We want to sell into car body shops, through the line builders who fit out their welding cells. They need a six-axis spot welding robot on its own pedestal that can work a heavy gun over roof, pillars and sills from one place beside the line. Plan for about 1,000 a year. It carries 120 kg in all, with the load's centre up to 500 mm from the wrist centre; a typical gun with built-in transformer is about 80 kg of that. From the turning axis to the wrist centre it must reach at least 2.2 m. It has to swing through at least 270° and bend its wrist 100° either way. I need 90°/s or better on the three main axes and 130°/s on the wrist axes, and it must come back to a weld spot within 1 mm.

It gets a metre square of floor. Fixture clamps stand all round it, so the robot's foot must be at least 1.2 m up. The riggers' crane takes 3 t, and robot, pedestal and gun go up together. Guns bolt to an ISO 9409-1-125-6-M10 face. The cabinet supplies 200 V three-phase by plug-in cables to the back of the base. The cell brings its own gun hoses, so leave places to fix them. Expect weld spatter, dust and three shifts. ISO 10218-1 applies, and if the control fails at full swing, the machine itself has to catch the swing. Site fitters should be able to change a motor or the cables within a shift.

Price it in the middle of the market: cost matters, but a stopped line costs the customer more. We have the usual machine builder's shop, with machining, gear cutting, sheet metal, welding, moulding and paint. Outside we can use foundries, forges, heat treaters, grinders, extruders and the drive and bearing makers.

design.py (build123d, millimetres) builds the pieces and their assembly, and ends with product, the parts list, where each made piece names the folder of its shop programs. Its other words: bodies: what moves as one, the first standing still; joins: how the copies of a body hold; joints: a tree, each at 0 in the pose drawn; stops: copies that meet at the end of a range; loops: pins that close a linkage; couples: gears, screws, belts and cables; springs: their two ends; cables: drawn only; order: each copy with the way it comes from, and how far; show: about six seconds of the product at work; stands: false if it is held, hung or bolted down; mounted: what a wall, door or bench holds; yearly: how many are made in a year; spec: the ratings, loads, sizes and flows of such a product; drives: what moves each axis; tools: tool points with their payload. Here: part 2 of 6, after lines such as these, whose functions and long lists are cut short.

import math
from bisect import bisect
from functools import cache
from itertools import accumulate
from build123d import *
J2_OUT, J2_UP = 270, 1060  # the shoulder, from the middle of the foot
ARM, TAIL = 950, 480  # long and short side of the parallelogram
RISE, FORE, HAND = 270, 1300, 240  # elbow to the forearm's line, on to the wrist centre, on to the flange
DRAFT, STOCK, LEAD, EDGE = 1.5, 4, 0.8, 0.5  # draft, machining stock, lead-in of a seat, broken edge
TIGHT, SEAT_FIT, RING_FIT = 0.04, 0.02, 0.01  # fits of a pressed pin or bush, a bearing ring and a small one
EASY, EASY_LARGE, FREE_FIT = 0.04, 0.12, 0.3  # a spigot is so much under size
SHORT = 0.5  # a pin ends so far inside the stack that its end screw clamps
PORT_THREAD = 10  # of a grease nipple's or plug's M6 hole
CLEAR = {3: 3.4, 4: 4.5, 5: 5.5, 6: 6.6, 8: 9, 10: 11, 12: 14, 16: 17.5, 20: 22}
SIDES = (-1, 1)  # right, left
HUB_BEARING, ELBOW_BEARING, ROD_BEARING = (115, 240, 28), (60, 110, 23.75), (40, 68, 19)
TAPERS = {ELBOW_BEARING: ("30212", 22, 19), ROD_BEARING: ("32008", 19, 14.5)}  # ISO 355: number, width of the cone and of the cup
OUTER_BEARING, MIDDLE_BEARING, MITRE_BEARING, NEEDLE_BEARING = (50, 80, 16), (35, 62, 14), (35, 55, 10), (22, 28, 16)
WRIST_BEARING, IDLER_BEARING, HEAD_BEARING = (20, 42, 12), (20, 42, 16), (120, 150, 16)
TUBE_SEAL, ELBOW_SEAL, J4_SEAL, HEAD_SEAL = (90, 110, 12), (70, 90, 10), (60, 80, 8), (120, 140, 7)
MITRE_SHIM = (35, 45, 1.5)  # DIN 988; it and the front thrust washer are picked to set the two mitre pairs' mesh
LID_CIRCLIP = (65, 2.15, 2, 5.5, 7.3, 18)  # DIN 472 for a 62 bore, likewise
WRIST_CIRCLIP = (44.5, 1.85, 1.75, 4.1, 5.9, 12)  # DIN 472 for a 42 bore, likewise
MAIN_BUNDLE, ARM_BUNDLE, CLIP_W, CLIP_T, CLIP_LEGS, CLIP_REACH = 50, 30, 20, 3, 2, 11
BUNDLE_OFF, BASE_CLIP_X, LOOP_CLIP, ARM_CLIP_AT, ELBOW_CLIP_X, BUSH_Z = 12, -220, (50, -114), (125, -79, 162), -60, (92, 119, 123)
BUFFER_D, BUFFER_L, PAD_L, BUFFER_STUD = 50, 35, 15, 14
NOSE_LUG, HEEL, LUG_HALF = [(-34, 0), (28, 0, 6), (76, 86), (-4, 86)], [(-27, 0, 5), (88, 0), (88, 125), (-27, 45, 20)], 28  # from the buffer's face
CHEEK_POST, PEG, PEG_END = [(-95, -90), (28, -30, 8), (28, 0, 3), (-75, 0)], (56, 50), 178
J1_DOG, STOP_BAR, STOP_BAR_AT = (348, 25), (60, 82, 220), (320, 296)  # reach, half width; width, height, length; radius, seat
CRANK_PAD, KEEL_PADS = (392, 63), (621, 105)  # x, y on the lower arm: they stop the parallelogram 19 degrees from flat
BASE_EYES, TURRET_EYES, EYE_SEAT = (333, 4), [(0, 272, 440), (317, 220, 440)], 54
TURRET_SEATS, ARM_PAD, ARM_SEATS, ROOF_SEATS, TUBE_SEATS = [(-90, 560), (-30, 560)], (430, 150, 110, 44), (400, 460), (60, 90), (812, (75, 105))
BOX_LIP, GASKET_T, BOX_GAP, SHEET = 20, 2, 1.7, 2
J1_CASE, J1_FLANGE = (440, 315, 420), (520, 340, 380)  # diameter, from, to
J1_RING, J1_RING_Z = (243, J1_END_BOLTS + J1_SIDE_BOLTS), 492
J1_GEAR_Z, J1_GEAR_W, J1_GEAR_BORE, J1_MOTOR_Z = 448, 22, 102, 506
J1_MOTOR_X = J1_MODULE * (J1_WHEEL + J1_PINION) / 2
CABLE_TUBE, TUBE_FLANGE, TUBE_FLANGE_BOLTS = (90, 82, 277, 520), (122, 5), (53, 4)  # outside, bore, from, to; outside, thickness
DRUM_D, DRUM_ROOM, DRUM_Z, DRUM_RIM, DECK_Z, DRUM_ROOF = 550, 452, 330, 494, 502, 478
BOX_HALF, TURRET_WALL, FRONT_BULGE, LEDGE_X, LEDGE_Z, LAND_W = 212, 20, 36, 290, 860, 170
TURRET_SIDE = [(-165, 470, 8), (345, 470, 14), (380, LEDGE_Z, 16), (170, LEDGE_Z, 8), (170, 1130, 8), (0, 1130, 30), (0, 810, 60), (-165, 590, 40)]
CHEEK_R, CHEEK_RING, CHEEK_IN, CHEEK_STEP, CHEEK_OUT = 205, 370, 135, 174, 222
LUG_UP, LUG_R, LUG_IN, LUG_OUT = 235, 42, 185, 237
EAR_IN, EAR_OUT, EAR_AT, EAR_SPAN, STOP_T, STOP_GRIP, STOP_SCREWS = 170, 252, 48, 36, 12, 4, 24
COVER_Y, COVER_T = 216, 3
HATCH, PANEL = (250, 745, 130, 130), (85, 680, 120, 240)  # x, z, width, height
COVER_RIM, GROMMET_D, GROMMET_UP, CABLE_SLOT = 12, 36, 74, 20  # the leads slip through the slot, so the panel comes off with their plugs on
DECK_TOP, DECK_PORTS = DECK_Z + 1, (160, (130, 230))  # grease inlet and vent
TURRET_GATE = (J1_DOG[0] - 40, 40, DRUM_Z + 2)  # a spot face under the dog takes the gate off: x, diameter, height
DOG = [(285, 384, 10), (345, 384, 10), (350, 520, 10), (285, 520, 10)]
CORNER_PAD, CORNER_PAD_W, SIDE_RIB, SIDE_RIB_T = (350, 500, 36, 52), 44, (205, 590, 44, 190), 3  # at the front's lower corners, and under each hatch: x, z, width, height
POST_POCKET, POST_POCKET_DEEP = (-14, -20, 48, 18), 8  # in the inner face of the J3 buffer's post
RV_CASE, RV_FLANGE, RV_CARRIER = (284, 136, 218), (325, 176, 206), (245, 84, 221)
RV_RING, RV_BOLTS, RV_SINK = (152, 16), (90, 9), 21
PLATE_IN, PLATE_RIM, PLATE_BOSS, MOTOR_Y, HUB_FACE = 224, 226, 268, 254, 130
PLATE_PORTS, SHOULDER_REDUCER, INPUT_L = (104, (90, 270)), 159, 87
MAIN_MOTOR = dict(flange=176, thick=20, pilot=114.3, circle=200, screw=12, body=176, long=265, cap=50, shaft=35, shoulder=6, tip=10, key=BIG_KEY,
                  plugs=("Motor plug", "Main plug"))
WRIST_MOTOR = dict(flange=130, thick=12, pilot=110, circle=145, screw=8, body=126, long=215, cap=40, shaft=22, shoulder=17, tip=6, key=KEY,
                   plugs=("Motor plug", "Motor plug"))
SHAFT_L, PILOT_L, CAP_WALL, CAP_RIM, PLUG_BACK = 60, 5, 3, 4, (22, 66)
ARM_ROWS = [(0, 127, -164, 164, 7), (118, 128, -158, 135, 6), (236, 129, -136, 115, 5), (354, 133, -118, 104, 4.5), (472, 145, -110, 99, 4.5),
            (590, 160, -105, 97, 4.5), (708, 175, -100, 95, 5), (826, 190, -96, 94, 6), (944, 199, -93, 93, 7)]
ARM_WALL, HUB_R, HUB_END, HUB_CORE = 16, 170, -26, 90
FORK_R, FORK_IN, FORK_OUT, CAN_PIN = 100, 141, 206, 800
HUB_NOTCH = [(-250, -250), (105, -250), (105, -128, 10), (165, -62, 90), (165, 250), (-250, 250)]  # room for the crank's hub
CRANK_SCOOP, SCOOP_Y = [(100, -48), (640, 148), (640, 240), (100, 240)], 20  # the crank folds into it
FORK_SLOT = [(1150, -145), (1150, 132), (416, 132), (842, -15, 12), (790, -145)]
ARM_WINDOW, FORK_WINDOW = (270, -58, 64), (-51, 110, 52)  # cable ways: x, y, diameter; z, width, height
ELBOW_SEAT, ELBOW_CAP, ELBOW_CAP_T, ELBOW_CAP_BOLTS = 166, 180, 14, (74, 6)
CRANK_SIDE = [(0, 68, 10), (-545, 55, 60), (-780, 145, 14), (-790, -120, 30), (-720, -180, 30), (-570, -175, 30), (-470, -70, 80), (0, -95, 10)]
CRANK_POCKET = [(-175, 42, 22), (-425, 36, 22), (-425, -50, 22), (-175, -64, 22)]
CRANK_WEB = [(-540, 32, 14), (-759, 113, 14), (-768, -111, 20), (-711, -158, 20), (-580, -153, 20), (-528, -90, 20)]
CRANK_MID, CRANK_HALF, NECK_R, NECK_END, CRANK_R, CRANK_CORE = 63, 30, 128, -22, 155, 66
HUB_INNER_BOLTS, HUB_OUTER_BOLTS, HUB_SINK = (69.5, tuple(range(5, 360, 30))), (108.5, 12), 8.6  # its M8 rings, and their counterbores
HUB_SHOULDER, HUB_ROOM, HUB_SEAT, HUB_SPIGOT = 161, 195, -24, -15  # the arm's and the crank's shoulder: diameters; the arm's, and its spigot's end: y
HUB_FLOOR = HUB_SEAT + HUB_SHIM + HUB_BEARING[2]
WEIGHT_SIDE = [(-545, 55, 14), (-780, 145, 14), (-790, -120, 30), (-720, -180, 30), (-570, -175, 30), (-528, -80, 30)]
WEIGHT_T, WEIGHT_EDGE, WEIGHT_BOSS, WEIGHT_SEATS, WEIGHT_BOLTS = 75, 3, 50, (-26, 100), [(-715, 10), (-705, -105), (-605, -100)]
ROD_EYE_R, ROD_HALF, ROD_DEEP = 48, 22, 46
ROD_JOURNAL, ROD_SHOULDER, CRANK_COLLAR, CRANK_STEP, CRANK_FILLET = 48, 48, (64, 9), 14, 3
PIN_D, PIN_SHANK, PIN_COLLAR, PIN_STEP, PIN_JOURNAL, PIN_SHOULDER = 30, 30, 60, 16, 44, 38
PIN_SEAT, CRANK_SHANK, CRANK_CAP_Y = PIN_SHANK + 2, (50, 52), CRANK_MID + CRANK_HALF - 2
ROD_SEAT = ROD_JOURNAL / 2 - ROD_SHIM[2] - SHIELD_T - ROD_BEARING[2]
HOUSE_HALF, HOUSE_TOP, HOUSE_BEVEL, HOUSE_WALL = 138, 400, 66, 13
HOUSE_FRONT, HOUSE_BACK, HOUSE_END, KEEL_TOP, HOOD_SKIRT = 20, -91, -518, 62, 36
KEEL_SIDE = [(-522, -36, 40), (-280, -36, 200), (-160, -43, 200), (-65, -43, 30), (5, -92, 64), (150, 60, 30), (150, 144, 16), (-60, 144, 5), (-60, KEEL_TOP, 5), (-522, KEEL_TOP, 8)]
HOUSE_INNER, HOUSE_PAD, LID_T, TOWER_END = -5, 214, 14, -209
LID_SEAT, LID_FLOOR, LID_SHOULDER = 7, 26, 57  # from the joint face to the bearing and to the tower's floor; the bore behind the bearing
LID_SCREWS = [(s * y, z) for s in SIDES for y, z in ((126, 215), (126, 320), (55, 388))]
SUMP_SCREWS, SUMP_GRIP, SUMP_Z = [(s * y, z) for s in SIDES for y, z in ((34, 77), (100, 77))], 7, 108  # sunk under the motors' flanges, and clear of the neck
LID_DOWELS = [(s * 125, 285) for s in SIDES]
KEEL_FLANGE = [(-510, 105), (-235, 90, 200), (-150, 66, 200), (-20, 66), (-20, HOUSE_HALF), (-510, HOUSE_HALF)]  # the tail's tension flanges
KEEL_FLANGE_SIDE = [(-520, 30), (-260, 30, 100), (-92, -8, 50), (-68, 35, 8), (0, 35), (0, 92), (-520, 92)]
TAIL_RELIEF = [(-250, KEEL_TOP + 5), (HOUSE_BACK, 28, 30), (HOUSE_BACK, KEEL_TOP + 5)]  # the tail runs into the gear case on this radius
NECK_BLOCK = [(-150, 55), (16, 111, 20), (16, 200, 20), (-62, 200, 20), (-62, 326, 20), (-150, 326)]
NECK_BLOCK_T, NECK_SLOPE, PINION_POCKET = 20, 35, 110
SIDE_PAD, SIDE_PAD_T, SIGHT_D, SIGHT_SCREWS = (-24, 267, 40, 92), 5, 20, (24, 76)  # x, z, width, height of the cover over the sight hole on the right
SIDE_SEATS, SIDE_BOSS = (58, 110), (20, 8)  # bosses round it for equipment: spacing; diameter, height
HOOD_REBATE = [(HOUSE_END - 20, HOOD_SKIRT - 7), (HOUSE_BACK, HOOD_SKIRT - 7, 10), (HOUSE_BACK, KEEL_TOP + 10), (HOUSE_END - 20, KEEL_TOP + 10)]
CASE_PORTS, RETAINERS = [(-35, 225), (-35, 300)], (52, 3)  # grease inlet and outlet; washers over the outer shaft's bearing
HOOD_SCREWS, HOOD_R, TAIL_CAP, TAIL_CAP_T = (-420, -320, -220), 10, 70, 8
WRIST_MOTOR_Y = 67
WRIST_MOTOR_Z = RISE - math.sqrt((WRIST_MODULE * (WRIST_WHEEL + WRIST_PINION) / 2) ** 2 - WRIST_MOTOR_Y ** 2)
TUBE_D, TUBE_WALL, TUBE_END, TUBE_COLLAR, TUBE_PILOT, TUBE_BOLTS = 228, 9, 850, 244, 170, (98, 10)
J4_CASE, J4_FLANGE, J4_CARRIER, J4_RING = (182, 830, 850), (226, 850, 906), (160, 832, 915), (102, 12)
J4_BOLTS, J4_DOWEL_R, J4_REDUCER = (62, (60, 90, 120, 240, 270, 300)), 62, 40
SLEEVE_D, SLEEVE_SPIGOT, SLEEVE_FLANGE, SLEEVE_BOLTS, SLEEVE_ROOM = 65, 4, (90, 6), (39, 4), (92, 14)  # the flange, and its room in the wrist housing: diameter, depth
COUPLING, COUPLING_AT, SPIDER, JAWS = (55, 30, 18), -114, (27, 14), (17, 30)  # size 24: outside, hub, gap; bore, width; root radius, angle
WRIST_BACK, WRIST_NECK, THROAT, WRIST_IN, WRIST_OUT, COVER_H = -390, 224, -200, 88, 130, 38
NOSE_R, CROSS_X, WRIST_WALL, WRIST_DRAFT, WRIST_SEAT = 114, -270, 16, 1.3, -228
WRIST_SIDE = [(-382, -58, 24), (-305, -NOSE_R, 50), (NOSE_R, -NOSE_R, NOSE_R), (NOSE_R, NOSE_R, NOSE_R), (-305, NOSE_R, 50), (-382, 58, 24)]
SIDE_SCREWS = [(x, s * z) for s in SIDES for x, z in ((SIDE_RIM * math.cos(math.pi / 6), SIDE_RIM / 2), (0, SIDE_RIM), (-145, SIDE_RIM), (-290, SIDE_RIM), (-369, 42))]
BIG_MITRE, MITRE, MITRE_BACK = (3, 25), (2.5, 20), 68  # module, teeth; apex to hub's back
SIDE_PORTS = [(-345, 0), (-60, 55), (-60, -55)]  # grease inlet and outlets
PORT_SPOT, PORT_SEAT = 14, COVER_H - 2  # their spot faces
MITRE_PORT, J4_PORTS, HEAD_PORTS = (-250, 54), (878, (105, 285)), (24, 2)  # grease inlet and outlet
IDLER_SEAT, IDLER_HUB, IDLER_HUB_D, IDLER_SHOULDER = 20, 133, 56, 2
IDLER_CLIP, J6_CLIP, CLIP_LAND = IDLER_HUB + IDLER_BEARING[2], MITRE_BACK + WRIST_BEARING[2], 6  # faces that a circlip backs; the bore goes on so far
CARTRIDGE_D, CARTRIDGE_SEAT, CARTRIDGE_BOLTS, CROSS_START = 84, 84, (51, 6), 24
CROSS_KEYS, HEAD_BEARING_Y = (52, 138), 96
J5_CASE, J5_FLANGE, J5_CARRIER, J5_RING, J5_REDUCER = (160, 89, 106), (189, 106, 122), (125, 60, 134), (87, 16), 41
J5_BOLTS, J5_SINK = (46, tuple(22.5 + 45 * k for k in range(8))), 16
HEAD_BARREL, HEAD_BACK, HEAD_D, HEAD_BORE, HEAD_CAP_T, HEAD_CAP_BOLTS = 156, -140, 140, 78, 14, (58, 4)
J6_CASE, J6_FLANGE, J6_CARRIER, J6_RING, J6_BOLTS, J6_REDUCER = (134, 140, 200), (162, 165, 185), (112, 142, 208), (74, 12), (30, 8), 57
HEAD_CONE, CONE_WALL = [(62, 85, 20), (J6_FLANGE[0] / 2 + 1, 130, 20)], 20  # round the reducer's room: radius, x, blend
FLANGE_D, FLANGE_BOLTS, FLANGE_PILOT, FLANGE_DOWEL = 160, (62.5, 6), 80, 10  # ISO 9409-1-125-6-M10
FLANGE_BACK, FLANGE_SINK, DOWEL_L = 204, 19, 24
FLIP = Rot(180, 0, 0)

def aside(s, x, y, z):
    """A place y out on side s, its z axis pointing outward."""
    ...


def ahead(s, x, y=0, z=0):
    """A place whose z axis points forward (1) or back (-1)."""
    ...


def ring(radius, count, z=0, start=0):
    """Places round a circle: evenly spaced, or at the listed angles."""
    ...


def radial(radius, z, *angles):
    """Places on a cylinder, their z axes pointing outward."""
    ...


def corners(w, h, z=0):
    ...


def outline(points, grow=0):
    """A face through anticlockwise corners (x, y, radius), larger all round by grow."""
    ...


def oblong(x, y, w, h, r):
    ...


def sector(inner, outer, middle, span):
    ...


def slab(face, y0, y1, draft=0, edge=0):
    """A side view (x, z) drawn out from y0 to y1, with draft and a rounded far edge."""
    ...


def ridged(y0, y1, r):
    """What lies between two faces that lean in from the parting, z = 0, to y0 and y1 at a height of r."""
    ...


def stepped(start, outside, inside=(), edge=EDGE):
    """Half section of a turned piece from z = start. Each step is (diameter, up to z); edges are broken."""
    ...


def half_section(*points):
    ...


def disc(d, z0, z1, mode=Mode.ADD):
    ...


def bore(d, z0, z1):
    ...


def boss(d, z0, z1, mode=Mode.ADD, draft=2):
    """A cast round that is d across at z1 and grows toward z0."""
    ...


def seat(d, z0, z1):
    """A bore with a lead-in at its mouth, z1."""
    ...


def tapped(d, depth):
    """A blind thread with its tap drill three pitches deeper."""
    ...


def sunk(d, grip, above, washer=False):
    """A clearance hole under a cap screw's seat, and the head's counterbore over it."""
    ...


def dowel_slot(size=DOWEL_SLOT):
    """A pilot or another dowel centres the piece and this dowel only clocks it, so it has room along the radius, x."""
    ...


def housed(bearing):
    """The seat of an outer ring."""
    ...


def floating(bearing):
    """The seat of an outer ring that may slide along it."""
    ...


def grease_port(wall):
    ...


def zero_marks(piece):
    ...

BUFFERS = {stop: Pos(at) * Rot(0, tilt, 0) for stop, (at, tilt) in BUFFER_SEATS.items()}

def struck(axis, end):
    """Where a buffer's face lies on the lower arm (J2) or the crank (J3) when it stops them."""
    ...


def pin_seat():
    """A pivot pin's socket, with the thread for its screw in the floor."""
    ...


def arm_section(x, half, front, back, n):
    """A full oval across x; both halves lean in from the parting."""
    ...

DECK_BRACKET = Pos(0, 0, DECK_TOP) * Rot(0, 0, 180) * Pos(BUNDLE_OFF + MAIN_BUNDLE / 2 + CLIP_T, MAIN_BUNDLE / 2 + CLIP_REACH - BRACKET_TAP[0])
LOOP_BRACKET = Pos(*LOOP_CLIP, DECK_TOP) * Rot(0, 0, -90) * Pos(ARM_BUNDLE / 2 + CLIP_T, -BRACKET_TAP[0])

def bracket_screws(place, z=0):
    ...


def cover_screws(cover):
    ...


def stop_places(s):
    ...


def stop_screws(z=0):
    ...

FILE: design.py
@cache
def turret_casting():
    inner, axis, post = BOX_HALF - TURRET_WALL, Pos(J2_OUT, J2_UP), CHEEK_IN - BUFFERS["J3", 1].position.Y
    bowed = [(x + FRONT_BULGE * (x > J2_OUT), z, r) for x, z, r in TURRET_SIDE]
    roof = LEDGE_Z - TURRET_WALL
    hollow = lambda out: [(-DRUM_D / 2, DECK_Z), (324 + out, DECK_Z), (333 + out, DECK_Z + 8), (361 + out, roof - 8), (354 + out, roof), (-DRUM_D / 2, roof)]
    with BuildSketch() as cheek:
        with BuildLine():
            rim = CenterArc((J2_OUT, J2_UP), CHEEK_R, -30, 300)
            Polyline(rim @ 1, (J2_OUT, LEDGE_Z - 35), rim @ 0 - (rim % 0) * 153, rim @ 0)
        make_face()
    lug = [(-75, EAR_IN, 4), (75, EAR_IN, 4), (31, LUG_UP + LUG_R, LUG_R - 2), (-31, LUG_UP + LUG_R, LUG_R - 2)]
    with BuildPart() as turret:
        loft([Plane.XZ.offset(BOX_HALF) * outline(TURRET_SIDE), Plane.XZ * outline(bowed, 5), Plane.XZ.offset(-BOX_HALF) * outline(TURRET_SIDE)])
        fillet([e for f in turret.faces().filter_by(Plane.XZ) for e in f.edges()], 7)
        loft([Plane.XZ.offset(y) * outline(hollow(out)) for y, out in ((inner, 0), (0, FRONT_BULGE), (-inner, 0))], mode=Mode.SUBTRACT)
        with Locations((LEDGE_X, 0, LEDGE_Z - 3 * TURRET_WALL)):
            Box(DRUM_D, 2 * inner, 2 * CHEEK_R, align=(Align.MAX, Align.CENTER, Align.MIN), mode=Mode.SUBTRACT)
        r = DRUM_D / 2
        revolve(Plane.XZ * outline([(0, DRUM_Z - STOCK), (r, DRUM_Z - STOCK), (r, DRUM_RIM, 8), (r - 90, DECK_TOP), (0, DECK_TOP)]), Axis.Z)
        extrude(Pos(0, 0, DRUM_ROOF) * outline(oblong(J1_MOTOR_X, 0, MAIN_MOTOR["flange"], MAIN_MOTOR["flange"], 16)), amount=J1_MOTOR_Z + STOCK - DRUM_ROOF)
        with Locations(BUFFERS["J2", 0], BUFFERS["J2", 1], BUFFERS["J3", 0]):
            boss(BUFFER_D + 6, -48, 0)
        add(BUFFERS["J3", 1] * slab(outline(CHEEK_POST), post, BUFFER_D / 2 + 6))
        add(BUFFERS["J3", 1] * slab(outline(oblong(*POST_POCKET, 5)), post, post + POST_POCKET_DEEP, 5), mode=Mode.SUBTRACT)
        for s in SIDES:
            add(slab(outline([(r - 9, DRUM_Z + 1), (J1_DOG[0], DRUM_Z + 1, 8), (J1_DOG[0], DRUM_ROOF), (r - 9, DRUM_ROOF)]), 0, s * J1_DOG[1], DRAFT))
            plate = slab(cheek.face(), s * CHEEK_STEP, s * CHEEK_OUT)
            plate = plate.draft(plate.faces().filter_by(Plane.XZ, reverse=True), Plane(aside(s, 0, CHEEK_STEP, 0)), DRAFT)
            add(plate.fillet(10, plate.faces().sort_by(Axis((0, 0, 0), (0, s, 0)))[-1].edges()))
            with Locations(aside(s, J2_OUT, 0, J2_UP)):
                disc(CHEEK_RING, CHEEK_IN, CHEEK_STEP)
            add(slab(axis * outline(lug), s * LUG_IN, s * (LUG_OUT + 2), DRAFT))
            for way in SIDES:
                add(slab(axis * sector(EAR_IN - 3, CHEEK_R + 3, 90 + way * EAR_AT, EAR_SPAN + 4), s * LUG_IN, s * (EAR_OUT + STOCK), DRAFT))
            add(slab(outline(DOG), s * (inner - 10), s * CHEEK_OUT, DRAFT, 5))
            add(slab(outline(oblong(*CORNER_PAD, 6)), s * (BOX_HALF + 2 - CORNER_PAD_W), s * (BOX_HALF + 2), DRAFT, 3))
            add(slab(outline(oblong(*SIDE_RIB, 12)), s * (BOX_HALF - 1), s * (BOX_HALF + SIDE_RIB_T), 45))
            for x, z, w, h in (HATCH, PANEL):
                add(slab(outline(oblong(x, z, w, h, 8), 2), s * (BOX_HALF - 2), s * (COVER_Y + 3), DRAFT))
                add(slab(outline(oblong(x, z, w, h, 36), -2 * COVER_RIM), s * (inner - 1), s * CHEEK_OUT), mode=Mode.SUBTRACT)
            with Locations(aside(s, J2_OUT, 0, J2_UP)):
                bore(RV_CASE[0] - 2 * STOCK, CHEEK_IN - 1, CHEEK_OUT)
                bore(RV_FLANGE[0] - STOCK, RV_FLANGE[1] + STOCK, EAR_OUT)
        bore(J1_FLANGE[0] - STOCK, DRUM_Z - STOCK, J1_FLANGE[2] - STOCK)
        bore(J1_CASE[0] - 2 * STOCK, DRUM_Z, DRUM_ROOF)
        bore(DRUM_ROOM, J1_CASE[2] + 1, DRUM_ROOF)
        for x, d in ((0, CABLE_TUBE[0] + 4), (J1_MOTOR_X, MAIN_MOTOR["pilot"])):
            with Locations((x, 0)):
                bore(d - 2 * STOCK, DRUM_ROOF, J1_MOTOR_Z + STOCK)
    return turret.part


def make_turret():
    with BuildPart() as turret:
        add(turret_casting())
        split(bisect_by=Plane.XY.offset(DRUM_Z))
        with Locations((TURRET_GATE[0], 0)):
            bore(TURRET_GATE[1], DRUM_Z, TURRET_GATE[2])
        bore(J1_FLANGE[0] + STOCK, DRUM_Z, J1_FLANGE[2])
        seat_depth = J1_CASE[2] + 2 - J1_FLANGE[2]
        with Locations(Pos(0, 0, J1_FLANGE[2]) * FLIP):
            seat(J1_CASE[0], -seat_depth, 0)
        with Locations(Pos(0, 0, DRUM_ROOF) * FLIP):
            seat(TUBE_SEAL[1], -TUBE_SEAL[2], 0)
        bore(CABLE_TUBE[0] + 4, DRUM_ROOF, J1_MOTOR_Z + STOCK)
        with Locations((J1_MOTOR_X, 0)):
            bore(MAIN_MOTOR["circle"] + 40, J1_MOTOR_Z, J1_MOTOR_Z + STOCK)
            bore(MAIN_MOTOR["pilot"], DRUM_ROOF - 1, J1_MOTOR_Z)
            with Locations(motor_screws(MAIN_MOTOR, J1_MOTOR_Z)):
                tapped(12, 18)
        with Locations(ring(*DECK_PORTS, DECK_TOP)):
            grease_port(DECK_TOP - DRUM_ROOF)
        with Locations(bracket_screws(DECK_BRACKET) + bracket_screws(LOOP_BRACKET)):
            tapped(6, 13)
        with Locations(ring(*J1_RING, J1_RING_Z)):
            sunk(12, J1_RING_Z - J1_FLANGE[2], J1_MOTOR_Z - J1_RING_Z)
        with Locations(*BUFFERS.values()):
            tapped(10, BUFFER_STUD + 3)
        with Locations([aside(s, *at) for s in SIDES for at in TURRET_EYES]):
            bore(EYE_SEAT, 0, STOCK)
            tapped(20, 30)
        with Locations([aside(s, x, BOX_HALF, z) for s in SIDES for x, z in TURRET_SEATS]):
            bore(10, -TURRET_WALL, 0)
        zero_marks("Turret")
        add([slab(outline(oblong(0, J1_RING_Z + 15, LAND_W, 30, 10)), s * CHEEK_OUT, s * DRUM_D) for s in SIDES], mode=Mode.SUBTRACT)
        with Locations([aside(s, J2_OUT, 0, J2_UP) for s in SIDES]):
            bore(RV_FLANGE[0] + STOCK, RV_FLANGE[1], EAR_OUT + STOCK)
            seat(RV_CASE[0], CHEEK_IN - 1, RV_FLANGE[1])
            bore(2 * CHEEK_R + 20, EAR_OUT, EAR_OUT + STOCK + 1)
            with Locations(ring(*RV_RING)):
                bore(12, CHEEK_IN, RV_FLANGE[1])
        with Locations([aside(s, J2_OUT, LUG_OUT, J2_UP + LUG_UP) for s in SIDES]):
            bore(PIN_COLLAR + 4, 0, STOCK)
            pin_seat()
        with Locations([at * p for s in SIDES for at in stop_places(s) for p in stop_screws()]):
            tapped(8, 18)
        covers = [(s, cover) for s in SIDES for cover in (HATCH, PANEL)]
        add([slab(outline(oblong(*c, 8), 3), s * COVER_Y, s * (COVER_Y + STOCK)) for s, c in covers], mode=Mode.SUBTRACT)
        with Locations([aside(s, c[0], COVER_Y, c[1]) * p for s, c in covers for p in cover_screws(c)]):
            tapped(6, 12)
    return turret.part


@cache
def motor_plate_casting():
    r, back = RV_FLANGE[0] / 2, RV_FLANGE[2] - STOCK
    with BuildPart() as plate:
        revolve(Plane.XZ * outline([(0, PLATE_IN), (118, PLATE_IN, 6), (121, back), (r, back), (r - 1, PLATE_RIM + 2, 2),
                                    (PLATE_BOSS / 2 + 1, PLATE_RIM + 2, 4), (PLATE_BOSS / 2, MOTOR_Y + STOCK), (0, MOTOR_Y + STOCK)]), Axis.Z)
    return plate.part


def make_motor_plate():
    with BuildPart() as plate:
        add(motor_plate_casting())
        split(bisect_by=Plane.XY.offset(RV_FLANGE[2]))
        split(bisect_by=Plane.XY.offset(MOTOR_Y), keep=Keep.BOTTOM)
        with Locations(FLIP):
            seat(RV_CASE[0], -RV_CASE[2] - 1, -RV_FLANGE[2])
        bore(RV_CARRIER[0] + 5, RV_CASE[2], PLATE_IN - 1)
        seat(MAIN_MOTOR["pilot"], PLATE_IN, MOTOR_Y)
        with Locations(ring(*RV_RING, PLATE_RIM)):
            sunk(12, PLATE_RIM - RV_FLANGE[2], STOCK)
        with Locations(motor_screws(MAIN_MOTOR, MOTOR_Y)):
            tapped(12, 18)
        with Locations(ring(*PLATE_PORTS, MOTOR_Y)):
            grease_port(MOTOR_Y - PLATE_IN)
    return plate.part


@cache
def lower_arm_skin():
    with BuildPart() as arm:
        loft([arm_section(*row) for row in ARM_ROWS])
        for x, r, right, left in ((0, HUB_R, HUB_FACE, 0), (ARM, FORK_R, FORK_OUT, FORK_OUT)):
            hub = Solid.revolve(Plane.XZ * outline([(0, -right - 7), (r, -right - 7, 14), (r, left + 7, 14), (0, left + 7)]), 360, Axis.Z)
            with Locations((x, 0)):
                add(aside(1, 0, 0, 0) * hub & ridged(-right - 2, left + 2, r + 1))
        for s in SIDES:
            lug = Solid.make_cone(LUG_R + 3, LUG_R - 6, LUG_OUT - FORK_IN, Plane(aside(s, 0, FORK_IN + STOCK, 0)))
            with Locations((CAN_PIN, 0)):
                add(lug & ridged(-LUG_OUT - 2, LUG_OUT + 2, LUG_R + STOCK))
        extrude(Plane.XY.offset(-110) * FLIP * outline(oblong(245, 0, 96, 84, 22)), amount=58, taper=14)  # nose
        for end, side in enumerate((HEEL, NOSE_LUG)):
            y = BUFFERS["J2", end].position.Y
            add(struck("J2", end) * slab(outline(side), -BUFFER_D, BUFFER_D) & ridged(y - LUG_HALF, y + LUG_HALF, HUB_R + 70))
        with Locations(ARM_CLIP_AT):
            boss(28, -45, 0, draft=8)
        x, y, long, high = ARM_PAD
        with Locations((x, 0)):
            add(slab(outline(oblong(0, 0, long, high, high / 2)), 0, 2 * y) & ridged(y - 22, y + 2, long / 2 + 1))
    return arm.part


@cache
def lower_arm_rooms():
    """The hollow with its cable ways, the recess for the crank, and the fork's slot."""
    far = FORK_OUT + 40
    with BuildPart() as room:
        loft([arm_section(x, half - ARM_WALL, front + ARM_WALL, back - ARM_WALL, n) for x, half, front, back, n in ARM_ROWS])
        with Locations(aside(-1, 0, 0, 0)):
            bore(RV_CARRIER[0] + 2 * ARM_WALL + 6, 0, far)
        add(slab(outline(HUB_NOTCH, ARM_WALL + 2), HUB_END - ARM_WALL - 7, far), mode=Mode.SUBTRACT)
        add(slab(outline(CRANK_SCOOP, ARM_WALL), SCOOP_Y - ARM_WALL, far), mode=Mode.SUBTRACT)
        add(slab(outline(FORK_SLOT, ARM_WALL), -far, far), mode=Mode.SUBTRACT)
        for s in SIDES:
            add(slab(outline(oblong(CAN_PIN + 50, 0, 240, 300, 10)), s * (FORK_IN - 10), s * far), mode=Mode.SUBTRACT)
        with Locations(aside(-1, 0, 0, 0)):
            disc(HUB_CORE, 0, far)
            disc(RV_CARRIER[0] - 2 * STOCK, RV_CARRIER[1] + STOCK, far)
        with Locations(ARM_WINDOW[:2]):
            boss(ARM_WINDOW[2] - 4, 40, HUB_R)
        extrude(Plane.YZ.offset(CAN_PIN - 90) * outline(oblong(0, *FORK_WINDOW, 20)), amount=180)
    with BuildPart() as recess:
        add(slab(outline(HUB_NOTCH), HUB_END, far))
        add(slab(outline(CRANK_SCOOP), SCOOP_Y, far))
        with Locations(aside(1, 0, 0, 0)):
            boss(HUB_SHOULDER, HUB_END, HUB_SEAT + STOCK, Mode.SUBTRACT)
            boss(HUB_BEARING[0] + 2 * STOCK, HUB_END, HUB_SPIGOT + STOCK, Mode.SUBTRACT)
    with BuildPart() as slot:
        add(slab(outline(FORK_SLOT), -FORK_IN, FORK_IN))
        with Locations(aside(1, ARM, 0, 0)):
            disc(ELBOW_SEAL[1] - 2 * STOCK, -far, far)
    return room.part, recess.part, slot.part


def on_slope(a, b, x, y):
    """A place on the lower arm's flat that runs from a to b."""
    slope = (b[1] - a[1]) / (b[0] - a[0])
    return Pos(x, y, a[1] + slope * (x - a[0])) * Rot(0, -math.degrees(math.atan(slope)), 0)


FOLD_PADS = [on_slope(*CRANK_SCOOP[:2], *CRANK_PAD), *[on_slope(*FORK_SLOT[2:4], KEEL_PADS[0], s * KEEL_PADS[1]) for s in SIDES]]


def hub_inner_screws():
    """They go in through the floor of the carrier's seat"""
    return ring(*HUB_INNER_BOLTS, RV_CARRIER[1] - HUB_SINK)


def make_lower_arm():
    r = (HUB_BEARING[0] - EASY_LARGE) / 2
    with BuildPart() as arm:
        add(lower_arm_skin())
        for room in lower_arm_rooms():
            add(room, mode=Mode.SUBTRACT)
        with Locations(aside(-1, 0, 0, 0)):
            bore(2 * HUB_R + 4, HUB_FACE, HUB_FACE + 10)
            seat(RV_CARRIER[0], RV_CARRIER[1], HUB_FACE)
            with Locations(ring(*RV_BOLTS, RV_CARRIER[1])):
                tapped(16, 28)
            with Locations(hub_inner_screws()):
                sunk(8, RV_CARRIER[1] - HUB_SINK, HUB_SINK)
        with Locations(aside(1, 0, 0, 0)):
            spigot = [(0, HUB_SPIGOT), (r - LEAD, HUB_SPIGOT), (r, HUB_SPIGOT - LEAD), (r, HUB_SEAT)]
            add(Solid.revolve(half_section(*spigot, (2 * r, HUB_SEAT), (2 * r, 0), (0, 0)), 360, Axis.Z), mode=Mode.SUBTRACT)
        with Locations(FOLD_PADS):
            bore(10, -ARM_WALL - 1, 0)
        with Locations(ARM_CLIP_AT):
            tapped(6, 12)
        x, y, long, high = ARM_PAD
        add(slab(outline(oblong(x, 0, long + 2, high + 2, 10)), y, y + STOCK), mode=Mode.SUBTRACT)
        with Locations([aside(1, x, y, 0) for x in ARM_SEATS]):
            tapped(10, 14)
        zero_marks("Lower arm")
        for s in SIDES:
            with Locations(aside(s, ARM, 0, 0)):
                bore(2 * FORK_R + 4, FORK_OUT, FORK_OUT + 10)
                seat(housed(ELBOW_BEARING), ELBOW_SEAT - 4, FORK_OUT)
                bore(ELBOW_SEAL[1], FORK_IN - 1, ELBOW_SEAT)
                with Locations(ring(*ELBOW_CAP_BOLTS, FORK_OUT)):
                    tapped(8, 18)
            with Locations(aside(s, CAN_PIN, LUG_OUT, 0)):
                bore(2 * LUG_R, 0, 10)
                pin_seat()
    return arm.part


HUB_PLACE = aside(-1, 0, -HUB_FLOOR, 0)  # the hub bearing, from the crank's shoulder toward the lower arm


@cache
def crank_casting():
    right, left = WEIGHT_SEATS
    with BuildPart() as crank:
        for s, pad in ((-1, right - STOCK), (1, left + STOCK)):
            face = CRANK_MID + s * CRANK_HALF
            add(slab(outline(CRANK_SIDE), CRANK_MID, face, 2, 6))
            for pocket in (CRANK_POCKET, CRANK_WEB):
                add(slab(outline(pocket), face + s, face - s * 15, 10, 6), mode=Mode.SUBTRACT)
            with Locations([aside(s, x, 0, z) for x, z in WEIGHT_BOLTS]):
                boss(WEIGHT_BOSS, s * CRANK_MID + 10, s * pad)
            add(struck("J3", 0) * slab(outline(HEEL), 0, s * LUG_HALF, DRAFT))
        y = BUFFERS["J3", 1].position.Y
        add(struck("J3", 1) * slab(outline(oblong(0, PEG[1] / 2 + 0.8, *PEG, 8)), PEG_END - y, CRANK_MID - y, -1.1))
        with Locations(aside(1, 0, 0, 0)):
            add(Solid.revolve(Plane.XZ * outline([(0, NECK_END), (NECK_R - 3, NECK_END, 6), (NECK_R, CRANK_MID - 6, 3), (CRANK_R, CRANK_MID),
                                                  (CRANK_R - 2, HUB_FACE + STOCK), (0, HUB_FACE + STOCK)]), 360, Axis.Z))
            add(Solid.revolve(Plane.XZ * outline([(0, NECK_END), (HUB_ROOM / 2, NECK_END), (HUB_ROOM / 2, 42, 16), (0, 42)]), 360, Axis.Z), mode=Mode.SUBTRACT)
            bore(HUB_BEARING[1] - 2 * STOCK, NECK_END, HUB_FLOOR - STOCK)
            bore(CRANK_CORE, 0, HUB_FACE + STOCK)
            bore(RV_CARRIER[0] - 2 * STOCK, RV_CARRIER[1] + STOCK, HUB_FACE + STOCK)
    return crank.part


def make_crank():
    right, left = WEIGHT_SEATS
    with BuildPart() as crank:
        add(crank_casting())
        with Locations(aside(1, 0, 0, 0)):
            bore(2 * CRANK_R, HUB_FACE, HUB_FACE + STOCK)
            seat(RV_CARRIER[0], RV_CARRIER[1], HUB_FACE)
            with Locations(ring(*RV_BOLTS, RV_CARRIER[1])):
                tapped(16, 28)
        with Locations(HUB_PLACE):
            seat(floating(HUB_BEARING), 0, HUB_FLOOR - NECK_END)  # the ring slides in, and its screws hold it
            with Locations(ring(*HUB_OUTER_BOLTS)):
                tapped(8, 18)
        with Locations(aside(-1, -TAIL, -ROD_JOURNAL / 2 - CRANK_STEP, 0)):
            bore(CRANK_COLLAR[0] + 4, 0, CRANK_STEP)
            seat(CRANK_SHANK[0], -2 * CRANK_HALF, 0)
        with Locations(aside(1, -TAIL, CRANK_CAP_Y, 0)):
            bore(TAIL_CAP + 2, 0, STOCK)
        for s, y in ((-1, right), (1, left)):
            with Locations([aside(s, x, s * y, z) for x, z in WEIGHT_BOLTS]):
                bore(WEIGHT_BOSS + STOCK, 0, STOCK)
                tapped(20, 40)
        zero_marks("Crank")
    return crank.part


def make_counterweight():  # slabs of plate, too thick for the iron foundry
    with BuildPart() as weight:
        add(slab(outline(WEIGHT_SIDE), -WEIGHT_T / 2, WEIGHT_T / 2))
        chamfer(weight.faces().filter_by(Plane.XZ).edges(), WEIGHT_EDGE)
        for s in SIDES:
            with Locations([aside(s, x, WEIGHT_T / 2 - 21, z) for x, z in WEIGHT_BOLTS]):
                sunk(20, WEIGHT_T / 2, 21)
    return weight.part


@cache
def link_rod_casting():
    with BuildSketch() as side:
        with Locations((0, 0), (ARM, 0)):
            Circle(ROD_EYE_R)
        Rectangle(ARM, ROD_DEEP, align=(Align.MIN, Align.CENTER))
        fillet([v for v in side.vertices() if abs(v.Y) > 1], 80)
    with BuildPart() as rod:
        for s in SIDES:
            add(slab(side.face(), 0, s * (ROD_HALF - 2), 3, 8))
            with Locations(aside(s, 0, 0, 0), aside(s, ARM, 0, 0)):
                boss(2 * ROD_EYE_R - 19, ROD_HALF - 4, ROD_HALF + 3, draft=5)
    return rod.part


def make_link_rod():
    with BuildPart() as rod:
        add(link_rod_casting())
        for s in SIDES:
            with Locations(aside(s, 0, 0, 0), aside(s, ARM, 0, 0)):
                bore(2 * ROD_EYE_R, ROD_HALF, ROD_HALF + STOCK)
                seat(housed(ROD_BEARING), ROD_SEAT, ROD_HALF)
                bore(ROD_BEARING[1] - 7, 0, ROD_HALF)
    return rod.part


def house_section(bottom):
    """The elbow housing's roof and sides, seen along the forearm."""
    a, b = HOUSE_HALF, HOUSE_HALF - HOUSE_BEVEL
    return [(-a, bottom), (a, bottom), (a, HOUSE_TOP - HOUSE_BEVEL, 12), (b, HOUSE_TOP, 12), (-b, HOUSE_TOP, 12), (-a, HOUSE_TOP - HOUSE_BEVEL, 12)]


SIGHT = aside(-1, SIDE_PAD[0], HOUSE_HALF + SIDE_PAD_T, SIDE_PAD[1])


def side_seats():
    return [SIGHT * p for p in corners(*SIDE_SEATS, SIDE_BOSS[1] - SIDE_PAD_T)]


@cache
def elbow_housing_casting():
    inner, back = HOUSE_HALF - HOUSE_WALL, HOUSE_BACK - STOCK
    with BuildPart() as room:
        add(slab(outline([(-505, -22, 10), (-66, -22, 10), (0, -60, 30), (136, 66, 20), (136, 130, 8), (HOUSE_FRONT - 6, 130, 8), (HOUSE_FRONT - 6, KEEL_TOP - 2, 8),
                          (back - 1, KEEL_TOP - 2), (back - 1, KEEL_TOP + 20), (-505, KEEL_TOP + 20)]), -inner + 4, inner - 4))
        for s in SIDES:
            with Locations(aside(s, 0, 0, 0)):
                bore(ELBOW_SEAL[0] + 44, 70, HOUSE_HALF)
            with Locations(aside(s, -TAIL, 0, 0)):
                bore(ROD_SHOULDER + 26, 0, HOUSE_HALF)
            flange = outline([(x, s * y, *r) for x, y, *r in KEEL_FLANGE][::s])
            add(Solid.extrude(flange, (0, 0, 2 * KEEL_TOP)) & slab(outline(KEEL_FLANGE_SIDE), 0, 2 * s * HOUSE_HALF), mode=Mode.SUBTRACT)
        with Locations((-TAIL + 50, 0, 0)):  # the rod's slot
            Box(330, ROD_JOURNAL + 8, 160)
        with Locations((-25, 0, -30)):  # the harness comes in here
            Box(270, 130, 140)
        for x, d in ((0, ELBOW_BEARING[0]), (-TAIL, ROD_SHOULDER)):
            with Locations(aside(1, x, 0, 0)):
                disc(d - 2 * STOCK, -HOUSE_HALF, HOUSE_HALF)
        extrude(Plane.YZ.offset(back) * outline(house_section(SUMP_Z - 24), -24), amount=HOUSE_INNER - 3 - back)
        with Locations(ahead(1, 0, 0, RISE)):
            disc(2 * TUBE_BOLTS[0] + 25, back, HOUSE_INNER - 3)
            disc(OUTER_BEARING[1] - 8 - 2 * STOCK, back, HOUSE_FRONT + STOCK)
        with Locations([ahead(1, 0, s * WRIST_MOTOR_Y, WRIST_MOTOR_Z) for s in SIDES]):
            disc(PINION_POCKET, back, HOUSE_INNER - 3)
    with BuildPart() as blocks:
        for s in SIDES:
            add(slab(outline(NECK_BLOCK), s * HOUSE_HALF, s * (HOUSE_HALF + NECK_BLOCK_T), NECK_SLOPE))
        split(bisect_by=Plane.YZ.offset(back))
    with BuildPart() as house:
        for s in SIDES:
            add(slab(outline(KEEL_SIDE, 2), 0, s * HOUSE_HALF, 1.2, 3))
        extrude(Plane.YZ.offset(back) * outline(house_section(KEEL_TOP - 10)), amount=HOUSE_FRONT - 2 - back)
        with Locations(ahead(1, 0, 0, RISE)):
            disc(HOUSE_PAD, 0, HOUSE_FRONT + STOCK)
        add(slab(outline(TAIL_RELIEF), -HOUSE_HALF, HOUSE_HALF), mode=Mode.SUBTRACT)
        add(blocks.part)
        add(slab(outline(oblong(*SIDE_PAD, 8), 2), -HOUSE_HALF, -HOUSE_HALF - SIDE_BOSS[1], 10))
        with Locations(side_seats()):
            boss(SIDE_BOSS[0], -SIDE_BOSS[1] - STOCK, 0, draft=5)
        add(room.part, mode=Mode.SUBTRACT)
    return house.part


ELBOW_CLIP = Pos(ELBOW_CLIP_X, ARM_BUNDLE / 2 + CLIP_REACH, KEEL_TOP - 2) * Rot(0, 0, -90) * FLIP


def case_ports():
    return [aside(1, x, HOUSE_HALF, z) for x, z in CASE_PORTS]


def equipment_seats():
    return [Pos((HOUSE_FRONT + HOUSE_BACK) / 2, 0) * p for p in corners(*ROOF_SEATS, HOUSE_TOP)] + side_seats()

def make_elbow_housing():
    with BuildPart() as house:
        add(elbow_housing_casting())
        with Locations((HOUSE_BACK, 0, KEEL_TOP + 4)):
            Box(2 * STOCK, 3 * HOUSE_HALF, HOUSE_TOP, align=(Align.MAX, Align.CENTER, Align.MIN), mode=Mode.SUBTRACT)
        with Locations(ahead(1, 0, 0, RISE)):
            bore(HOUSE_PAD + 2, HOUSE_FRONT, HOUSE_FRONT + STOCK)
            seat(TUBE_PILOT, HOUSE_FRONT - 5, HOUSE_FRONT)
            bore(OUTER_BEARING[1] - 8, HOUSE_INNER, HOUSE_FRONT)
            with Locations(ring(*TUBE_BOLTS)):
                bore(CLEAR[10], HOUSE_INNER - STOCK, HOUSE_FRONT)
        with Locations(ahead(-1, HOUSE_INNER, 0, RISE)):
            bore(2 * TUBE_BOLTS[0] + 22, 0, STOCK)
            seat(housed(OUTER_BEARING), -OUTER_BEARING[2], 0)
            with Locations(ring(*RETAINERS)):
                tapped(6, 12)
        with Locations(ELBOW_CLIP):
            tapped(6, 12)
        with Locations(case_ports()):
            grease_port(2 * HOUSE_WALL)
        with Locations([ahead(-1, HOUSE_BACK, y, z) for y, z in LID_SCREWS]):
            tapped(8, 18)
        with Locations([ahead(-1, HOUSE_BACK, y, z) for y, z in SUMP_SCREWS]):
            tapped(6, 15)
        with Locations([ahead(-1, HOUSE_BACK, y, z) for y, z in LID_DOWELS]):
            bore(FLANGE_DOWEL, -DOWEL_L / 2, 0)
        with Locations(equipment_seats()):
            tapped(10, 14)
        add(slab(outline(oblong(*SIDE_PAD, 8), 2), -HOUSE_HALF - SIDE_PAD_T, -HOUSE_HALF - NECK_BLOCK_T), mode=Mode.SUBTRACT)
        with Locations(SIGHT):
            bore(SIGHT_D, -HOUSE_HALF / 4, 0)
            with Locations(corners(*SIGHT_SCREWS)):
                tapped(6, 12)
        for s in SIDES:
            with Locations(aside(s, 0, 0, 0)):
                bore(ELBOW_SEAL[0] + 2, HOUSE_HALF - SHEET, HOUSE_HALF)
                seat(ELBOW_BEARING[0], 0, HOUSE_HALF - SHEET)
            with Locations(aside(s, -TAIL, 0, 0)):
                bore(TAIL_CAP + 2, HOUSE_HALF - SHEET, HOUSE_HALF)
                seat(ROD_SHOULDER, 0, HOUSE_HALF - SHEET)
            add(slab(outline(HOOD_REBATE), s * (HOUSE_HALF - SHEET), s * HOUSE_HALF), mode=Mode.SUBTRACT)
            with Locations([aside(s, x, HOUSE_HALF - SHEET, HOOD_SKIRT + 9) for x in HOOD_SCREWS]):
                tapped(6, 16)
    return house.part


@cache
def gear_case_lid_casting():
    """z runs back from the joint face, y up."""
    tower, side = HOUSE_BACK - TOWER_END, WRIST_MOTOR["flange"]
    with BuildPart() as lid:
        extrude(Pos(0, 0, -3) * outline(house_section(KEEL_TOP + 2), -SHEET - 1), amount=LID_T + 5, taper=2)
        extrude(Pos(0, 0, LID_T) * outline(oblong(0, RISE, side + 2, side + 2, 14)), amount=tower + 3 - LID_T, taper=1.2)
        with Locations(Pos(0, RISE) * FLIP):
            boss(WRIST_MOTOR["pilot"] - 16, -tower - 3, -LID_FLOOR, Mode.SUBTRACT, 3)
    return lid.part


KEY_PORT = aside(1, 0, RISE + WRIST_MOTOR["flange"] / 2 + 1, HOUSE_BACK - COUPLING_AT + COUPLING[1] / 2)  # over the coupling's set screw


def make_gear_case_lid():
    tower, side = HOUSE_BACK - TOWER_END, WRIST_MOTOR["flange"]
    with BuildPart() as lid:
        add(gear_case_lid_casting())
        split(bisect_by=Plane.XY)
        split(bisect_by=Plane.XY.offset(tower), keep=Keep.BOTTOM)
        with Locations((0, WRIST_MOTOR_Z + side / 2 + 1, LID_T)):
            Box(3 * HOUSE_HALF, 2 * side, STOCK, align=(Align.CENTER, Align.MAX, Align.MIN), mode=Mode.SUBTRACT)
        with Locations([(s * WRIST_MOTOR_Y, WRIST_MOTOR_Z) for s in SIDES]):
            seat(WRIST_MOTOR["pilot"], 0, LID_T)
            with Locations(motor_screws(WRIST_MOTOR)):
                bore(8, 0, LID_T)
        with Locations((0, RISE)):
            seat(WRIST_MOTOR["pilot"], tower - PILOT_L - 1, tower)
            with Locations(motor_screws(WRIST_MOTOR, tower)):
                tapped(8, 16)
            with Locations(FLIP):
                seat(MIDDLE_BEARING[1] - TIGHT, -LID_SEAT - MIDDLE_BEARING[2], 0)  # P7, tight up to 85 C
            bore(LID_SHOULDER, 0, LID_FLOOR)
            bore(LID_CIRCLIP[0], LID_SEAT - LID_CIRCLIP[1], LID_SEAT)
        with Locations(KEY_PORT):
            grease_port(2 * PORT_THREAD)
        with Locations([(y, z, LID_T) for y, z in LID_SCREWS]):
            sunk(8, LID_T, STOCK)
        with Locations([(y, z, SUMP_GRIP) for y, z in SUMP_SCREWS]):
            sunk(6, SUMP_GRIP, LID_T)
        with Locations(LID_DOWELS):
            bore(FLANGE_DOWEL + EASY, 0, LID_T + STOCK)
    return lid.part


@cache
def forearm_casting():
    r, inner, start, end = TUBE_D / 2, TUBE_D / 2 - TUBE_WALL, HOUSE_FRONT - 4 - STOCK, TUBE_END + STOCK
    rear, front, collar = TUBE_PILOT / 2 - 10 - STOCK, J4_CASE[0] / 2 - STOCK, TUBE_COLLAR / 2 + 3
    with BuildPart() as tube:
        revolve(half_section((rear, start), (collar, start), (collar, HOUSE_FRONT + 18), (r, HOUSE_FRONT + 40), (r, end), (front, end), (front, TUBE_END - 28),
                             (inner, TUBE_END - 70), (inner, HOUSE_FRONT + 80), (rear, HOUSE_FRONT + 30)), Axis.Z)
    return tube.part


def forearm_section():
    """What the lathe leaves of both ends."""
    return stepped(HOUSE_FRONT - 4, [(TUBE_PILOT - EASY_LARGE, HOUSE_FRONT), (TUBE_COLLAR, TUBE_END)], [(TUBE_PILOT - 20, TUBE_END / 2), (J4_CASE[0], TUBE_END)], LEAD)


def make_forearm():
    with BuildPart() as tube:
        add(forearm_casting())
        revolve(forearm_section(), Axis.Z, mode=Mode.INTERSECT)
        with Locations([p * FLIP for p in ring(*TUBE_BOLTS, HOUSE_FRONT)]):
            tapped(10, 26)
        with Locations(ring(*J4_RING, TUBE_END)):
            tapped(8, 20)
        with Locations(radial(TUBE_D / 2, TUBE_SEATS[0], *TUBE_SEATS[1])):
            tapped(8, 12)
        zero_marks("Forearm")
    return tube.part


@cache
def wrist_housing_casting():
    with BuildPart() as room:
        add(slab(outline(WRIST_SIDE, -WRIST_WALL), -WRIST_IN, WRIST_IN))
        split(bisect_by=Plane.YZ.offset(THROAT - WRIST_WALL), keep=Keep.BOTTOM)
        with Locations([ahead(1, 0) * p for p in ring(*J4_BOLTS)]):
            bore(38, WRIST_BACK, THROAT)
        with Locations([aside(s, CROSS_X, 0, 0) for s in SIDES]):
            bore(HEAD_BEARING[0] + 26, CARTRIDGE_SEAT - 25, WRIST_OUT)
    with BuildSketch() as bay:  # the gear train's bay
        add(outline(WRIST_SIDE, -20))
        split(bisect_by=Plane.YZ.offset(CROSS_X / 2 - 24), keep=Keep.BOTTOM)
    with BuildPart() as wrist:
        for s in SIDES:
            add(slab(outline(WRIST_SIDE, 3), 0, s * (WRIST_OUT + 3), WRIST_DRAFT))
        with Locations(ahead(1, 0)):
            add(Solid.revolve(Plane.XZ * outline([(0, WRIST_BACK - 6), (WRIST_NECK / 2, WRIST_BACK - 6), (WRIST_NECK / 2, WRIST_BACK + 36, 16), (70, WRIST_BACK + 66), (0, WRIST_BACK + 66)]), 360, Axis.Z))
            bore(CARTRIDGE_D - 2 * STOCK, WRIST_BACK - 6, CROSS_X)
        draft = [(WRIST_BACK - 5, 0), (WRIST_BACK - 1.6, WRIST_OUT), (WRIST_BACK - 7, WRIST_OUT), (WRIST_BACK - 7, -WRIST_OUT), (WRIST_BACK - 1.6, -WRIST_OUT)]
        extrude(outline(draft), amount=WRIST_NECK, both=True, mode=Mode.SUBTRACT)
        extrude(outline(oblong(THROAT + 200, 0, 400, 2 * WRIST_IN, 30)), amount=2 * NOSE_R, both=True, mode=Mode.SUBTRACT)
        with Locations(aside(1, CROSS_X, 0, 0)):
            bore(CARTRIDGE_D - 6, -WRIST_OUT - 3, WRIST_OUT + 3)
        add(room.part, mode=Mode.SUBTRACT)
        for s in SIDES:
            add(slab(bay.face(), s * (WRIST_OUT + 3), s * (WRIST_IN + WRIST_WALL), 2), mode=Mode.SUBTRACT)
        with Locations(aside(1, 0, 0, 0)):
            bore(HEAD_SEAL[1] - 2 * STOCK, 0, WRIST_OUT + 3)
            bore(J5_CASE[0] - 2 * STOCK, -WRIST_OUT - 3, 0)
    return wrist.part


def mitre_ports():
    top = Pos(*MITRE_PORT, NOSE_R + 3 - MITRE_PORT[1] * math.tan(math.radians(WRIST_DRAFT))) * Rot(-WRIST_DRAFT, 0, 0)
    return [top, FLIP * top]


def make_wrist_housing():
    carrier = J4_CARRIER[2] - FORE
    with BuildPart() as wrist:
        add(wrist_housing_casting())
        with Locations((WRIST_BACK, 0, 0)):
            Box(-2 * WRIST_BACK, 2 * WRIST_OUT, 4 * NOSE_R, align=(Align.MIN, Align.CENTER, Align.CENTER), mode=Mode.INTERSECT)
        with Locations(ahead(-1, 0)):
            seat(J4_CARRIER[0], -carrier, -WRIST_BACK)
            bore(CARTRIDGE_D - 2, -CROSS_X + 9, -carrier)
            bore(SLEEVE_ROOM[0], -carrier - SLEEVE_ROOM[1], -carrier)
            with Locations((J4_DOWEL_R, 0, -carrier)):
                dowel_slot()
        with Locations([ahead(1, WRIST_SEAT) * p for p in ring(*J4_BOLTS)]):
            sunk(12, WRIST_SEAT - carrier, 30, washer=True)
        with Locations(mitre_ports()):
            grease_port(WRIST_WALL + 3)
        zero_marks("Wrist housing")
        for s in SIDES:
            with Locations(aside(s, CROSS_X, 0, 0)):
                bore(HEAD_BEARING[0] + 2, CARTRIDGE_SEAT, WRIST_OUT)
                seat(CARTRIDGE_D, 0, CARTRIDGE_SEAT)
                with Locations(ring(*CARTRIDGE_BOLTS, CARTRIDGE_SEAT)):
                    tapped(8, 18)
            with Locations(aside(s, CROSS_X / 2, WRIST_OUT, 0)):
                seat(WRIST_BEARING[0], -IDLER_SEAT, 0)
                with Locations((0, 0, -IDLER_SEAT)):
                    tapped(6, 15)
            with Locations([aside(s, x, WRIST_OUT, z) for x, z in SIDE_SCREWS]):
                tapped(6, 15)
        with Locations(aside(-1, 0, 0, 0)):
            bore(J5_FLANGE[0] + 2, J5_FLANGE[1], WRIST_OUT)
            seat(J5_CASE[0], WRIST_IN, J5_FLANGE[1])
            with Locations(ring(*J5_RING, J5_FLANGE[1])):
                tapped(6, 11)
        with Locations(aside(1, 0, 0, 0)):
            seat(housed(HEAD_BEARING), HEAD_BEARING_Y, WRIST_OUT)
            bore(HEAD_SEAL[1], WRIST_IN, WRIST_OUT)
    return wrist.part


@cache
def side_cover_casting():
    with BuildPart() as room:
        extrude(Pos(0, 0, -3) * outline(WRIST_SIDE, -20), amount=COVER_H - 3, taper=3)
        with Locations([Pos(x, z, PORT_SEAT) * FLIP for x, z in SIDE_PORTS]):
            boss(PORT_SPOT + 6, 0, 7, Mode.SUBTRACT, 10)
    with BuildPart() as cover:
        extrude(Pos(0, 0, -3) * outline(WRIST_SIDE), amount=COVER_H + 3, taper=2)
        chamfer(cover.edges().group_by(Axis.Z)[-1], 9)
        add(room.part, mode=Mode.SUBTRACT)
    return cover.part


def make_side_cover():
    with BuildPart() as cover:
        add(side_cover_casting())
        split(bisect_by=Plane.XY)
        with Locations([(x, z, COVER_H - 12) for x, z in SIDE_SCREWS]):
            sunk(6, COVER_H - 12, 12)
        with Locations([(x, z, PORT_SEAT) for x, z in SIDE_PORTS]):
            bore(PORT_SPOT, 0, COVER_H - PORT_SEAT)
            grease_port(PORT_THREAD)
    return cover.part


@cache
def head_casting():
    face, r, wall = J6_FLANGE[1] + 3, HEAD_BORE / 2, J6_CLIP + CLIP_LAND
    with BuildPart() as head:
        with Locations(aside(1, 0, 0, 0)):
            disc(HEAD_BARREL, -WRIST_OUT, WRIST_OUT)
        add(ridged(-CARTRIDGE_SEAT - 2, CARTRIDGE_SEAT + 2, CARTRIDGE_SEAT), mode=Mode.INTERSECT)
        with Locations(ahead(1, 0)):
            add(Solid.revolve(Plane.XZ * outline([(0, HEAD_BACK - 6), (HEAD_D / 2, HEAD_BACK - 6), (HEAD_D / 2, HEAD_BACK + 24, 6), (HEAD_CONE[0][0], HEAD_BACK + 36, 10),
                                                  *HEAD_CONE, (J6_FLANGE[0] / 2 + 1, face + 3), (0, face + 3)]), 360, Axis.Z))
        add(Rot(0, 0, -90) * ridged(HEAD_BACK - 2, face - 1, WRIST_IN + STOCK), mode=Mode.INTERSECT)
        with Locations(ahead(1, 0)):
            add(Solid.revolve(half_section((0, HEAD_BACK - 6), (r, HEAD_BACK - 6), (r, MITRE_BACK - 6), (15, MITRE_BACK - 6), (15, wall), (44, wall), (J6_CASE[0] / 2 - STOCK, 134),
                                           (J6_CASE[0] / 2 - STOCK, face + 3), (0, face + 3)), 360, Axis.Z), mode=Mode.SUBTRACT)
        with Locations(aside(1, 0, 0, 0)):
            bore(CARTRIDGE_D - 10, 0, CARTRIDGE_SEAT + 6)
    return head.part


def j6_ports():
    """Grease inlet and outlet of the J6 reducer's room, on opposite sides; those in the cap serve the mitres"""
    (r0, x0, _), (r1, x1, _) = HEAD_CONE
    return [p * Rot(0, math.degrees(math.atan2(r1 - r0, x1 - x0)), 0) for p in radial((r0 + r1) / 2, (x0 + x1) / 2, 90, 270)]


def make_head():
    with BuildPart() as head:
        add(head_casting())
        with Locations((HEAD_BACK, 0, 0)):
            Box(J6_FLANGE[1] - HEAD_BACK, 2 * CARTRIDGE_SEAT, 2 * HEAD_D, align=(Align.MIN, Align.CENTER, Align.CENTER), mode=Mode.INTERSECT)
        with Locations(ahead(1, 0)):
            seat(J6_CASE[0], J6_CASE[1] - 1, J6_FLANGE[1])
            bore(housed(WRIST_BEARING), MITRE_BACK, J6_CASE[1])
            bore(WRIST_BEARING[1] - 5, MITRE_BACK - 7, MITRE_BACK)
            bore(WRIST_CIRCLIP[0], J6_CLIP, J6_CLIP + WRIST_CIRCLIP[1])  # its circlip takes the mitre's thrust
            with Locations(ring(*J6_RING, J6_FLANGE[1])):
                tapped(6, 17)
            with Locations(j6_ports()):
                grease_port(CONE_WALL)
        with Locations(ahead(-1, HEAD_BACK)):
            seat(HEAD_BORE + 8, -6, 0)
            with Locations(ring(*HEAD_CAP_BOLTS)):
                tapped(6, 12)
        with Locations(aside(-1, 0, 0, 0)):
            seat(J5_CARRIER[0], J5_CARRIER[1], CARTRIDGE_SEAT)
            with Locations(ring(*J5_BOLTS, J5_CARRIER[1])):
                tapped(10, 15)
        with Locations(aside(1, 0, 0, 0)):
            seat(CARTRIDGE_D, MITRE_BACK - 2, CARTRIDGE_SEAT)
            with Locations(ring(*CARTRIDGE_BOLTS, CARTRIDGE_SEAT)):
                tapped(8, 18)
        zero_marks("Head")
    return head.part


def motor_screws(motor, z=0):
    return ring(motor["circle"] / 2, 4, z, 45)


# Turned pieces: each has its blank off the lathe, then holes, keyways and teeth

ELBOW_PIN_END, MITRE_SEAT = ELBOW_SEAT + TAPERS[ELBOW_BEARING][1] - SHORT, FORE + CROSS_X - MITRE_BACK - MITRE_SHIM[2]
SPACER_END = MITRE_SEAT - MITRE_BEARING[2]
